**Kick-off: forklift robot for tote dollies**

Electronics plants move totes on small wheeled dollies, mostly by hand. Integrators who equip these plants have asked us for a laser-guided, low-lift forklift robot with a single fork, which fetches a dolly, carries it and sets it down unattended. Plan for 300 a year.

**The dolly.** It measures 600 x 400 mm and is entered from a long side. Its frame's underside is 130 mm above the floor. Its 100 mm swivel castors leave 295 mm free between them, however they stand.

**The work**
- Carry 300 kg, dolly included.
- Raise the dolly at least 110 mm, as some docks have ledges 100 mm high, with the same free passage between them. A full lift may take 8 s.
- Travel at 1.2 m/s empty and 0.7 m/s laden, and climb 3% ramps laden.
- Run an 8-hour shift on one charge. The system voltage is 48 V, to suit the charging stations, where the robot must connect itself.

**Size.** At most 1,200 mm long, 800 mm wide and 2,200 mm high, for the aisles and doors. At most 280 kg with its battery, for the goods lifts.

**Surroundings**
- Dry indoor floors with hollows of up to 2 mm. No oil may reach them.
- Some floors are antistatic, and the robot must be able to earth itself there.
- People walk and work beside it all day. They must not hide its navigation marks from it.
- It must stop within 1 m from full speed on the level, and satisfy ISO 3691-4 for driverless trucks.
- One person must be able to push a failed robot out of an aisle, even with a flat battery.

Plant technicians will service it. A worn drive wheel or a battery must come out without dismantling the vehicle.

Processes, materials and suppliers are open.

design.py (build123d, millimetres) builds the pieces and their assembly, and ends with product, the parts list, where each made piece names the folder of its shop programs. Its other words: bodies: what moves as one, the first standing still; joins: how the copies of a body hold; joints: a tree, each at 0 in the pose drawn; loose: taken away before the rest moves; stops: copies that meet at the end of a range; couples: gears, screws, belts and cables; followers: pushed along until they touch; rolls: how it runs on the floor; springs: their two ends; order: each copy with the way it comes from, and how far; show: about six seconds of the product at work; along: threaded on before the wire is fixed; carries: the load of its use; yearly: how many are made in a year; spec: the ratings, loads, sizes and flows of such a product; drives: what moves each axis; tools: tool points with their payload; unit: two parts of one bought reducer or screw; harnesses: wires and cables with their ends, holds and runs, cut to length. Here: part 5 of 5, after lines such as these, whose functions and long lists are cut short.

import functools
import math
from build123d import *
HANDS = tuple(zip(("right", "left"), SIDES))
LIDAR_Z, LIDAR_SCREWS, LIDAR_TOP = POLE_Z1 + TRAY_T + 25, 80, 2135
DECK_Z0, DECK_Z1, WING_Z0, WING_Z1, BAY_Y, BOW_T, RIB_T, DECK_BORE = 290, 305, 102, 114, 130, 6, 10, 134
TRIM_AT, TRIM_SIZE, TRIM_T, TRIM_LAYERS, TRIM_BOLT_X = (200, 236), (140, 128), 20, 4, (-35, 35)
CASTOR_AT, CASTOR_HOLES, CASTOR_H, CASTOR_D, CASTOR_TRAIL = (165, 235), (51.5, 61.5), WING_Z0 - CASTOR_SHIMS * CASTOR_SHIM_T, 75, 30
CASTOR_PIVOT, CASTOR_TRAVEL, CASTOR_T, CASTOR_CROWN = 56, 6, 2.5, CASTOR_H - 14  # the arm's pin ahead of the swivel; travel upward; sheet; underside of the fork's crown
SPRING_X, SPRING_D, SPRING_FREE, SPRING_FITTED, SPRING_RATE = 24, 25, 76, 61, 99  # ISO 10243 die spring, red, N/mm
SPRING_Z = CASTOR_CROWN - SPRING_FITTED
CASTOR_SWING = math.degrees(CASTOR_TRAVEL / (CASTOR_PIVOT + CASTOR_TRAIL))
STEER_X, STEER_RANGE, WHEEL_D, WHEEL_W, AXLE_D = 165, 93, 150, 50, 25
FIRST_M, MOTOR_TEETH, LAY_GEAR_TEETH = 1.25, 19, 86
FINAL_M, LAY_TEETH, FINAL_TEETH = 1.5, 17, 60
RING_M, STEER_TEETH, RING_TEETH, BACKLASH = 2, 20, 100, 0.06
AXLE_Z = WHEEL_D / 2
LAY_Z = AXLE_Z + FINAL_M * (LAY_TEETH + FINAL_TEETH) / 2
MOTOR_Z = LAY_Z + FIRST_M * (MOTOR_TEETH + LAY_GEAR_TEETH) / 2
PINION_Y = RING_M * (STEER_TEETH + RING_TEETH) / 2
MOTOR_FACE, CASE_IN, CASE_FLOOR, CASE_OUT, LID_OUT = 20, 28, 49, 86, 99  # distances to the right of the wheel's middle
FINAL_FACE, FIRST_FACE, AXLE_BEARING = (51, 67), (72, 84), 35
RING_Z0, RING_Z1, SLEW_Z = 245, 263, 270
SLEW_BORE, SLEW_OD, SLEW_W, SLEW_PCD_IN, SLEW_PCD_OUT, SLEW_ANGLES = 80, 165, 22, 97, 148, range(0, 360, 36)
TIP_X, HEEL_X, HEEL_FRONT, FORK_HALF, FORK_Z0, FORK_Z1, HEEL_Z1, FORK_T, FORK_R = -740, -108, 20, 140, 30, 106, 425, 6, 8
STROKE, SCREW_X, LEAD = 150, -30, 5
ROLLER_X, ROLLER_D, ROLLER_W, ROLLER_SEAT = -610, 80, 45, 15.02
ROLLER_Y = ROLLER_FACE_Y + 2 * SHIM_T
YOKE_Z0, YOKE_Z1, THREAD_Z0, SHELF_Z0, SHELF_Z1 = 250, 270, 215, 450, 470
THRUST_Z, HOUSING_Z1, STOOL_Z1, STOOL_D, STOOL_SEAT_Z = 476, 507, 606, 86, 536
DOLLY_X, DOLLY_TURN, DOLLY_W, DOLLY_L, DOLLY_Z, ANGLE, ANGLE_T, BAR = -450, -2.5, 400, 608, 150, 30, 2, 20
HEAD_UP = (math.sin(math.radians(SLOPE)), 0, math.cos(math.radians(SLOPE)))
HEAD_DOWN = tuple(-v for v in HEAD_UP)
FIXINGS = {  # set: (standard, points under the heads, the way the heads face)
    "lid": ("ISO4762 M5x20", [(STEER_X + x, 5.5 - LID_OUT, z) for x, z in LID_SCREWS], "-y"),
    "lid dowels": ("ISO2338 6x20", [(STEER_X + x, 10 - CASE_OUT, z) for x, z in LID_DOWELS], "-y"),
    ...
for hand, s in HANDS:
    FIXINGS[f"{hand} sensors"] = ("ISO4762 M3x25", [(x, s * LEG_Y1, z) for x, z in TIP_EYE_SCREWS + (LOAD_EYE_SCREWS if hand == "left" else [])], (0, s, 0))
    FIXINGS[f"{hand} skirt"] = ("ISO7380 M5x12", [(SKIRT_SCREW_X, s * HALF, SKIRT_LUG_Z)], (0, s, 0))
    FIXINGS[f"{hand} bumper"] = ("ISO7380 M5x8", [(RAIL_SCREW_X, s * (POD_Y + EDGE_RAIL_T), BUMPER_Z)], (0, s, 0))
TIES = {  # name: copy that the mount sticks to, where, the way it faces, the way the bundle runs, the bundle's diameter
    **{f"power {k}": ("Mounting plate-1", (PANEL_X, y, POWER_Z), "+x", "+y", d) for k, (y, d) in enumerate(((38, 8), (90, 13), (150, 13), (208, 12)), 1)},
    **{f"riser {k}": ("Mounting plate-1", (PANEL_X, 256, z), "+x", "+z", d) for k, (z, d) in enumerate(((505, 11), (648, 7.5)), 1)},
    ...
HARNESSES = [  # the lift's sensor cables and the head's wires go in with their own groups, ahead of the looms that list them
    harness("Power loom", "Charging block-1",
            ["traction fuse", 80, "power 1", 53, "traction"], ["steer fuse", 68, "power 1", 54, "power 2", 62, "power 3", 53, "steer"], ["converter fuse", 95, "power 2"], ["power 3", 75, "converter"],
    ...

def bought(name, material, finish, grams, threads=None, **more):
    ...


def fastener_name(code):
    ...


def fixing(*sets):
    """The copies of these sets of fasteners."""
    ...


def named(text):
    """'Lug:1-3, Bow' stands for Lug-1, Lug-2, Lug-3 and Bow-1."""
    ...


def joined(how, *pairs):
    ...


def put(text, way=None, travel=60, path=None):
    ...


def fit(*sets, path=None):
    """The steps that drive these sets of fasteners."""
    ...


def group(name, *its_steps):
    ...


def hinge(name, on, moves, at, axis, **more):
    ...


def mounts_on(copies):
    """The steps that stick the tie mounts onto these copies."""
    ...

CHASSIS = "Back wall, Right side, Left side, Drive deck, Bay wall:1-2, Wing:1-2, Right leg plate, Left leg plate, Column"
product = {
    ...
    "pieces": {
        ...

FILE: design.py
        "Washer M5": {"bought": "ISO7089 M5"},
        "Tie mount": bought("self-adhesive cable tie mount 19 x 19", "PA6", "black plastic", 0.9),
        "Clinch nut": {"bought": "CLINCH M5"},
        **{fastener_name(code): {"bought": code, **({"finish": "blackened steel"} if code.startswith(("ISO7380", "ISO10642")) else {})} for code, _, _ in FIXINGS.values()},
        "Button screw M5x6": {"bought": "ISO7380 M5x6", "finish": "zinc steel"},
        "Hardened dowel 8x32": bought("hardened dowel pin ISO 8734 8 m6 x 32", "bearing steel", "ground steel", 12.5),
    },
    "bodies": {
        "chassis": [],  # and all that no other body lists
        "turret": named("Gear case, Gear lid, Cheek, Cheek spacer:1-4, Bearing cap, Axle bearing outer:1-2, Lay bearing outer:1-2, Pinion bearing outer, Web bearing outer, Lip seal, Sealing cap:1-4, Traction motor, Ring gear, Slewing bearing inner")
        + named("Cable bracket, P-clip band:1-2, P-clip liner:1-2, Washer M5:1-2")
        + fixing("lid", "lid dowels", "traction motor", "cheek", "bearing cap", "ring gear", "ring dowels", "ring stop", "slew inner", "cable bracket", "cable clips"),
        "drive wheel": named("Drive axle, Wheel hub, Wheel tread, Wheel key, Final key, Axle sleeve:1-2, Axle bearing inner:1-2, Gear spacer, Final gear, Circlip 25:1-2"),
        "lay shaft": named("Lay shaft, Lay gear, Lay key, Shim ring:5, Lay bearing inner:1-2"),
        "motor pinion": named("Motor pinion, Pinion bearing inner, Web bearing inner, Pinion key, Pinion hub") + fixing("pinion hub"),
        "traction rotor": named("Traction rotor, Motor hub, Oldham disc") + fixing("motor hub"),
        "steering pinion": named("Steering output, Steering pinion, End washer") + fixing("steering pinion", "pinion end"),
        "fork": named("Fork deck, Fork heel, Heel cap, Yoke, Lift stop:1-2, Carriage plate:1-2, Heel rib, Nose plate:1-2, Wear plate, Fork pad:1-6, Guide carriage:1-4, Ball nut") + fixing("carriages", "ball nut"),
        "lift screw": named("Ball screw, Thrust bearing inner:1-2, Thrust spacer, Lock nut, Screw key, Coupling, Lift output") + fixing("coupling"),
        "right roller": named("Load roller:1, Roller bearing outer:1-2"),
        "left roller": named("Load roller:2, Roller bearing outer:3-4"),
        "right castor": named("Castor fork:1, Castor spring:1"),
        "left castor": named("Castor fork:2, Castor spring:2"),
        "right castor arm": named("Castor arm:1"),
        "left castor arm": named("Castor arm:2"),
        "right castor wheel": named("Castor wheel:1"),
        "left castor wheel": named("Castor wheel:2"),
        "dolly": named("Dolly, Dolly wheel:1-4"),  # its castors swivel and roll
    },
    "joins": [
        # MAG fillet welds on chassis, leg and fork, TIG on skirt and pole
        *joined("weld", ("Back wall", "Right side, Left side, Drive deck, Bay wall:1-2, Wing:1-2, Column, Lug:9-10, Scanner roof:1-2"),
                ("Drive deck", "Right side, Left side, Bay wall:1-2, Battery tray"), ("Wing:1", "Bay wall:1, Lug:5"), ("Wing:2", "Bay wall:2, Lug:6"),
                ("Right side", "Lug:1-2, Lug:11-12, Scanner roof:1"), ("Left side", "Lug:3-4, Lug:13-14, Scanner roof:2"), ("Bow", "Lug:7-8"), ("Column", "Column cap, Neck arm"), ("Right leg plate, Left leg plate", "Leg tie:1-2, Shelf"),
                ("Fork heel", "Fork deck, Heel cap, Yoke, Heel rib"), ("Carriage plate:1-2", "Yoke, Heel rib"), ("Fork deck", "Nose plate:1-2"), ("Yoke", "Lift stop:1-2"),
                ("Skirt", "Sill:1-4"), ("Slot screen:1", "Sill:1, Sill:3"), ("Slot screen:2", "Sill:2, Sill:4"), ("Pole", "Pole foot, Lidar bracket")),
        *joined("press", ("Gear case", "Axle bearing outer:1, Lay bearing outer:1, Web bearing outer, Lip seal, Sealing cap:1"), ("Gear lid", "Lay bearing outer:2, Pinion bearing outer, Sealing cap:2-4"), ("Cheek", "Axle bearing outer:2"),
                ("Drive axle", "Axle bearing inner:1-2, Axle sleeve:1"), ("Lay shaft", "Lay bearing inner:1-2"), ("Load roller:1", "Roller bearing outer:1-2"), ("Load roller:2", "Roller bearing outer:3-4"),
                ("Motor pinion", "Pinion bearing inner, Web bearing inner"), ("Drive deck", "Cable bush:1-2"), ("Wing:2", "Cable bush:3"), ("Back wall", "Cable bush:4-6"), ("Pole, Lidar bracket", "Pole bush"), ("Service socket", "Service cap"),
                ("Right pod", "Clinch nut:1"), ("Left pod", "Clinch nut:2"), ("Skirt", "Clinch nut:3-7")),  # the nuts clinch themselves into the sheet
        *[[pin, host, "press"] for label, host in (("lid dowels", "Gear case-1"), ("ring dowels", "Gear case-1"), ("ring stop", "Ring gear-1"), ("saddle dowels", "Steering saddle-1"), ("deck stops", "Drive deck-1"),
                                                    ("leg dowels", "Right leg plate-1")) for pin in fixing(label)],
        *joined("snap", ("Safety edge", "Bumper rail")),
        *joined("glue", ("Fork deck", "Wear plate, Fork pad:1-6"), ("Battery clamp", "Battery pad"), ("Battery tray", "Tray strip:1-4")),
        *[[f"Tie mount-{k + 1}", host, "glue"] for k, (host, *_) in enumerate(TIES.values())],
    ],
    "joints": [
        hinge("steer", "chassis", "turret", (STEER_X, 0, SLEW_Z + SLEW_W / 2), "+z", range=(-STEER_RANGE, STEER_RANGE)),
        hinge("steering pinion", "chassis", "steering pinion", (STEER_X, PINION_Y, DECK_Z1), "+z"),
        hinge("traction", "turret", "drive wheel", (STEER_X, 0, AXLE_Z), "+y"),
        hinge("lay shaft", "turret", "lay shaft", (STEER_X, -FINAL_FACE[1], LAY_Z), "+y"),
        hinge("motor pinion", "turret", "motor pinion", (STEER_X, -CASE_OUT, MOTOR_Z), "+y"),
        hinge("traction rotor", "turret", "traction rotor", (STEER_X, 0, MOTOR_Z), "+y"),
        {"name": "lift", "type": "slide", "on": "chassis", "moves": "fork", "at": (SCREW_X, 0, YOKE_Z0), "axis": (0, 0, 1), "range": (0, STROKE)},
        hinge("lift screw", "chassis", "lift screw", (SCREW_X, 0, THRUST_Z), "+z"),
        *[hinge(f"{hand} roller", "chassis", f"{hand} roller", (ROLLER_X, s * (ROLLER_Y + ROLLER_W / 2), ROLLER_D / 2), "+y") for hand, s in HANDS],
        *[hinge(f"{hand} castor", "chassis", f"{hand} castor", (CASTOR_AT[0], s * CASTOR_AT[1], CASTOR_H), "+z") for hand, s in HANDS],
        *[hinge(f"{hand} castor arm", f"{hand} castor", f"{hand} castor arm", (CASTOR_AT[0] + CASTOR_PIVOT, s * CASTOR_AT[1], CASTOR_D / 2), "+y", range=(0, CASTOR_SWING)) for hand, s in HANDS],
        *[hinge(f"{hand} castor wheel", f"{hand} castor arm", f"{hand} castor wheel", (CASTOR_AT[0] - CASTOR_TRAIL, s * CASTOR_AT[1], CASTOR_D / 2), "+y") for hand, s in HANDS],
        # The dolly has no guide: it stands on the floor until the fork's pads pick it up
        {"name": "dolly", "type": "slide", "on": "chassis", "moves": "dolly", "at": (DOLLY_X, 0, DOLLY_Z), "axis": (0, 0, 1), "range": (0, STROKE), "loose": True},
    ],
    "followers": [{"joint": "dolly", "between": ["Dolly-1", "Fork pad-1"], "toward": -1}],
    "stops": [{"joint": "lift", "at": 0, "between": ["Fork deck-1", "Buffer-1"]}, {"joint": "lift", "at": STROKE, "between": ["Yoke-1", "Buffer-3"]},
              *[{"joint": f"{hand} castor arm", "at": end, "between": [f"Castor arm-{k}", f"Castor fork-{k}"]} for k, (hand, _) in enumerate(HANDS, 1) for end in (0, CASTOR_SWING)]],
    "springs": [{"copy": f"Castor spring-{k}", "from": [f"{hand} castor", (CASTOR_AT[0] + SPRING_X, s * CASTOR_AT[1], CASTOR_CROWN)],
                 "to": [f"{hand} castor arm", (CASTOR_AT[0] + SPRING_X, s * CASTOR_AT[1], SPRING_Z)]} for k, (hand, s) in enumerate(HANDS, 1)],
    "couples": [
        {"follows": "steering pinion", "drive": "steer", "ratio": -RING_TEETH / STEER_TEETH, "between": ["Steering pinion-1", "Ring gear-1"]},
        {"follows": "lay shaft", "drive": "traction", "ratio": -FINAL_TEETH / LAY_TEETH, "between": ["Lay shaft-1", "Final gear-1"]},
        {"follows": "motor pinion", "drive": "lay shaft", "ratio": -LAY_GEAR_TEETH / MOTOR_TEETH, "between": ["Motor pinion-1", "Lay gear-1"]},
        {"follows": "traction rotor", "drive": "motor pinion", "ratio": 1, "between": ["Oldham disc-1", "Pinion hub-1"]},
        {"follows": "lift screw", "drive": "lift", "ratio": -360 / LEAD, "between": ["Ball screw-1", "Ball nut-1"], "unit": True},
    ],
    "drives": [
        {"joint": "traction", "by": ["Traction motor-1", "Traction rotor-1"], "rated": 35, "peak": 70, "speed": 1070, "brake": True},  # 1.4 m/s; the empty robot would lift its rollers at 77 N m
        {"joint": "steer", "by": ["Steering motor-1", "Steering output-1"], "rated": 60, "peak": 120, "speed": 60, "brake": False},
        {"joint": "lift", "by": ["Lift motor-1", "Lift output-1"], "rated": 5000, "peak": 8000, "speed": 30, "brake": True},
    ],
    "tools": [{"on": "Fork deck-1", "at": (DOLLY_X, 0, FORK_Z1), "payload_kg": 300}],
    "carries": [{"on": named("Fork pad:1-6"), "newtons": 2943}],
    "rolls": {"along": (1, 0, 0), "driven_by": "traction",
              "wheels": [["traction", "Wheel tread-1"], ["right roller", "Load roller-1"], ["left roller", "Load roller-2"], ["right castor wheel", "Castor wheel-1"], ["left castor wheel", "Castor wheel-2"]]},
    "harnesses": HARNESSES,
    "order": [
        # Chassis weldment
        put("Back wall"), put("Drive deck", "+x"), put("Bay wall:1-2", "-z"), put("Wing:1-2", "-z", 100),
        put("Battery tray", "+z"), put("Scanner roof:1-2", "+x"), put("Right side", "-y"), put("Left side", "+y"), put("Lug:1-4", "+x"), put("Lug:5-6", "-z", 30), put("Lug:9-14", "+z"),
        put("Column", "+z", 90), put("Column cap", "+z"), put("Neck arm", "+x"), *fit("deck stops"),
        put("Cable bush:1-2", "+z", 700), put("Cable bush:3", path=[(0, 0, 20), (260, 0, 0)]), put("Cable bush:4-6", "+x", 20),
        # Leg weldment, guides and load rollers
        group("leg", put("Right leg plate"), put("Leg tie:1-2", "+y"), put("Left leg plate", "+y"), put("Shelf", "+z"), *fit("leg dowels")), put("@leg", "-x"), *fit("leg"),
        put("Guide rail:1-2", "-x"), *fit("rails"), put("Guide carriage:1, Guide carriage:3", "+z", 420), put("Guide carriage:2, Guide carriage:4", "+z", 280), *mounts_on(CHASSIS),
        put("Roller axle", "-y", 220), *[put(f"Shim ring:{k}", way) for k, way in enumerate(("-y", "-y", "+y", "+y"), 1)],
        *[step for k, out, back in ((1, "-y", "+y"), (2, "+y", "-y")) for step in (
            group(f"roller {k}", put(f"Load roller:{k}"), put(f"Roller bearing inner:{2 * k - 1}, Roller bearing outer:{2 * k - 1}", back), put(f"Roller bearing inner:{2 * k}, Roller bearing outer:{2 * k}", out)),
            put(f"@roller {k}", out), put(f"Circlip 15:{k}", out, 10))],
        # Lift
        put("Limit switch:1-2", "-x", 90), *fit("limit switches"), put("Photo sensor:1-2", "-x", 40), put("Load sensor", "+z"), *fit("right sensors", "left sensors"), put("Buffer:1-2", "+z"), put("Buffer:3-4", "-z", 20),
        group("thrust unit", put("Thrust housing"), put("Thrust bearing inner:1, Thrust bearing outer:1", "+z"), put("Thrust bearing inner:2, Thrust bearing outer:2", "+z")),
        put("Ball screw, Ball nut", path=[(0, 0, -108), (-120, 0, 0)]), put("@thrust unit", "+z", 100), put("Thrust spacer", "+z"), put("Lock nut", "+z"), put("Screw key", path=[(8, 0, 0), (0, 0, 500)]),
        put("Coupling", "+z"), *fit("coupling"), put("Motor stool", "+z", 100), *fit("stool"), put("Lift motor, Lift output", "+z"), *fit("lift motor"),
        group("yoke", put("Yoke"), put("Lift stop:1-2", "+z")),
        group("fork", put("Fork heel"), put("Fork deck", "-z"), put("Nose plate:1-2", "-x"), put("Heel rib", "+x", 140), put("@yoke", "+x", 140), put("Carriage plate:1-2", "+x"), put("Heel cap", "+z"),
              put("Wear plate, Fork pad:1-6", "+z")),
        put("@fork", path=[(0, 0, 45), (-200, 0, 0)]), *fit("carriages", path=[(-130, 0, 0)]), *fit("ball nut", path=[(0, 0, -260)]),
        # Steered drive
        group("saddle", put("Steering saddle"), *fit("saddle dowels")), put("@saddle", path=[(0, 0, -30), (0, -60, 0), (0, 0, -270)]), *fit("saddle"),
        put("Zero switch", "+z"), put("Zero switch nut:1", "-z", 300), put("Zero switch nut:2", "+z"),
        put("Angle sensor", "-y", 80), put("Angle sensor nut:1", "-y", 20), put("Angle sensor nut:2", "+y"),
        group("lay", put("Lay shaft"), put("Lay key", "+z"), put("Lay gear", "-y"), put("Shim ring:5", "-y")),
        group("lid", put("Gear lid"), put("Lay bearing inner:2, Lay bearing outer:2", "+y"), put("Pinion bearing inner, Pinion bearing outer", "+y"), put("@lay", "+y"), put("Motor pinion", "+y")),
        group("traction motor", put("Traction motor, Traction rotor"), put("Motor hub", "-y"), *fit("motor hub")),
        group("drive", put("Gear case"), put("Axle bearing inner:1, Axle bearing outer:1", "-y"), put("Lip seal", "+y"), put("Lay bearing inner:1, Lay bearing outer:1", "-y"),
              put("Web bearing inner, Web bearing outer", "-y"), put("Drive axle", "+y"),
              put("Gear spacer", "-y"), put("Final key", path=[(0, 0, 10), (0, -50, 0)]), put("Final gear", "-y"), put("Circlip 25:1", "-y", 25), *fit("lid dowels"), put("@lid", "-y", 80), *fit("lid"),
              put("Sealing cap:1", "+y"), put("Axle sleeve:1", "+y", 90), put("Wheel key", "+z", 20), put("Wheel hub, Wheel tread", "+y", 90), put("Axle sleeve:2", "+y"),
              put("Pinion key", "+y"), put("Pinion hub", "+y"), *fit("pinion hub", path=[(0, 0, 45)]), put("Oldham disc", "+y"),
              put("@traction motor", "+y", 80), *fit("traction motor"), put("Cheek spacer:1-4", "+y", 140), put("Cheek", "+y", 100), *fit("cheek"),
              put("Axle bearing inner:2, Axle bearing outer:2", "+y"), put("Circlip 25:2", "+y", 10), put("Sealing cap:2-4", "-y"),
              put("Bearing cap", "+y"), *fit("bearing cap", "ring dowels"), put("Ring gear", "+z"), *fit("ring gear", "ring stop"), put("Slewing bearing inner, Slewing bearing outer", "+z"), *fit("slew inner"),
              put("Cable bracket", "+z"), *fit("cable bracket"), *[put(f"P-clip band:{k}, P-clip liner:{k}", "+x", 30) for k in (1, 2)], put("Washer M5:1-2", "+x", 30), *fit("cable clips")),
        put("@drive", "-z", 300), *fit("slew outer", path=[(0, 0, 70), (230, 0, 0)]),
        # Electrics
        group("electrics", put("Mounting plate"), put("Servo drive:1-3, Controller, Converter, Contactor, Fuse block, Standoff:1-6", "+x"), *fit("units", path=[(70, 0, 0)]), put("Safety board", "+x"), *fit("safety board"), *mounts_on("Mounting plate")),
        put("@electrics", path=[(75, 0, 0), (0, 0, 25), (205, 0, 0)]), *fit("mounting plate"), put("Service socket, Service cap", "+y"), *fit("service socket"),
        put("Charging block, Plus contact, Minus contact", "+y"), *fit("charging block"),
        put("Scanner:1", "-y", 100), put("Scanner:2", "+y", 100), put("Side lamp:1, Side lamp lens:1", "-y"), put("Side lamp:2, Side lamp lens:2", "+y"), *fit("scanners"),
        # Steering motor, castors and ballast
        group("steering motor", put("Steering motor, Steering output"), put("Steering pinion", "-z"), put("End washer", "-z"), *fit("pinion end", "steering pinion")),
        put("@steering motor", "+z", 70), *fit("steering motor"),
        put("Castor shim:3-4", "-z"), put("Castor shim:1-2", "-z"), *[put(f"Castor plate:{k}, Castor fork:{k}, Castor arm:{k}, Castor spring:{k}, Castor wheel:{k}", "-z") for k in (1, 2)], *fit("castors"),
        put("Ballast:2", "-z"), put("Ballast:1", "-z"), *fit("ballast"), *[put(f"Trim weight:{k + 1}", "+x", 170) for k in range(TRIM_LAYERS)], *fit("trim weights"),
        # Lights
        group("bow", put("Bow"), put("Lug:7-8", "+z"), *mounts_on("Bow"), put("Depth camera:1", "+z"), *fit("front camera"), put("Right lens, Left lens", "+z"), put("Light board:1-2", "+z"), *fit("lights"),
              put("Fascia", "+x"), *fit("fascia")),
        put("@bow", "+x", 200), *fit("bow"),
        # Shoulder, head and pole
        group("shoulder", put("Shoulder cover"), put("Stop guard:1-2", "+z"), put("Stop button body:1, Stop button head:1", "+z"), put("Stop button body:2, Stop button head:2", "+z"),
              put("Panel nut:1-2", "-z"), put("Stop button contacts:1-2", "-z")),
        put("@shoulder", "+z", 400), *fit("shoulder", "collar"), put("Sounder", path=[(0, 40, 0), (0, 0, 100)]), *fit("sounder"),
        group("tub", put("Head tub"), put("Nut plate", "+z"), *fit("nut plate")),
        group("head", put("Head top"), put("Push button:1-4, Key switch", HEAD_UP), put("Panel nut:3-7", HEAD_DOWN, 30), put("Display", HEAD_DOWN, 12), *fit("display"),
              put("Head band", HEAD_DOWN, 30), put("@tub", HEAD_DOWN, 100), *fit("head shells")),
        put("@head", "+z", 240), *fit("head", path=[(-100, 0, 0)]),
        group("pole", put("Pole"), put("Pole foot", "-z"), put("Lidar bracket", "+z"), put("Pole bush", "+z"), put("Fork camera", "+z"), *fit("fork camera")),
        put("@pole", "+z"), *fit("pole"), put("Depth camera:2", "+x"), *fit("top camera"), put("Lidar spacer:1-4", "+z"), put("Lidar base, Lidar window, Lidar cap", "+z"), *fit("lidar"),
        # Battery and covers
        put("Tray strip:1-4", "+z", 30), put("Battery", path=[(0, 0, 36), (220, 0, 0)]), group("battery clamp", put("Battery clamp"), put("Battery pad", "-z")), put("@battery clamp", "+x", 260), *fit("battery clamp"),
        group("right pod", put("Right pod"), put("Clinch nut:1", "+y")), put("@right pod", "-y", 120), group("left pod", put("Left pod"), put("Clinch nut:2", "-y")), put("@left pod", "+y", 120), *fit("pods"),
        group("skirt", put("Skirt"), put("Sill:1-2", "-x", 200), put("Slot screen:1-2", "-x", 260), put("Sill:3-4", "+z"), put("Clinch nut:3-7", "-x")),
        put("@skirt", "+x", 260), *fit("skirt", "right skirt", "left skirt", "strap"), put("Bumper rail", "+x", 260), *fit("bumper", "right bumper", "left bumper"), put("Safety edge", "+x", 270),
        put("Lift cover", path=[(0, 0, 8), (-120, 0, 0)]), *fit("lift cover"), put("Front cover", "+x", 100), *fit("front cover"),
        put("Dolly, Dolly wheel:1-4", "+z", 200),
    ],
    "show": [{"move": {"lift": 120}, "seconds": 2}, {"move": {"traction": 540}, "seconds": 2}, {"move": {"steer": 90}, "seconds": 1.5}, {"move": {"steer": -30}, "seconds": 1.5},
             {"move": {"steer": 0}, "seconds": 0.5}, {"move": {"traction": 0}, "seconds": 2}, {"move": {"lift": 0}, "seconds": 2}],
    "spec": {"grams": 237200, "volts": 48, "run_hours": 8, "size": [1051, 724, LIDAR_TOP]},
}
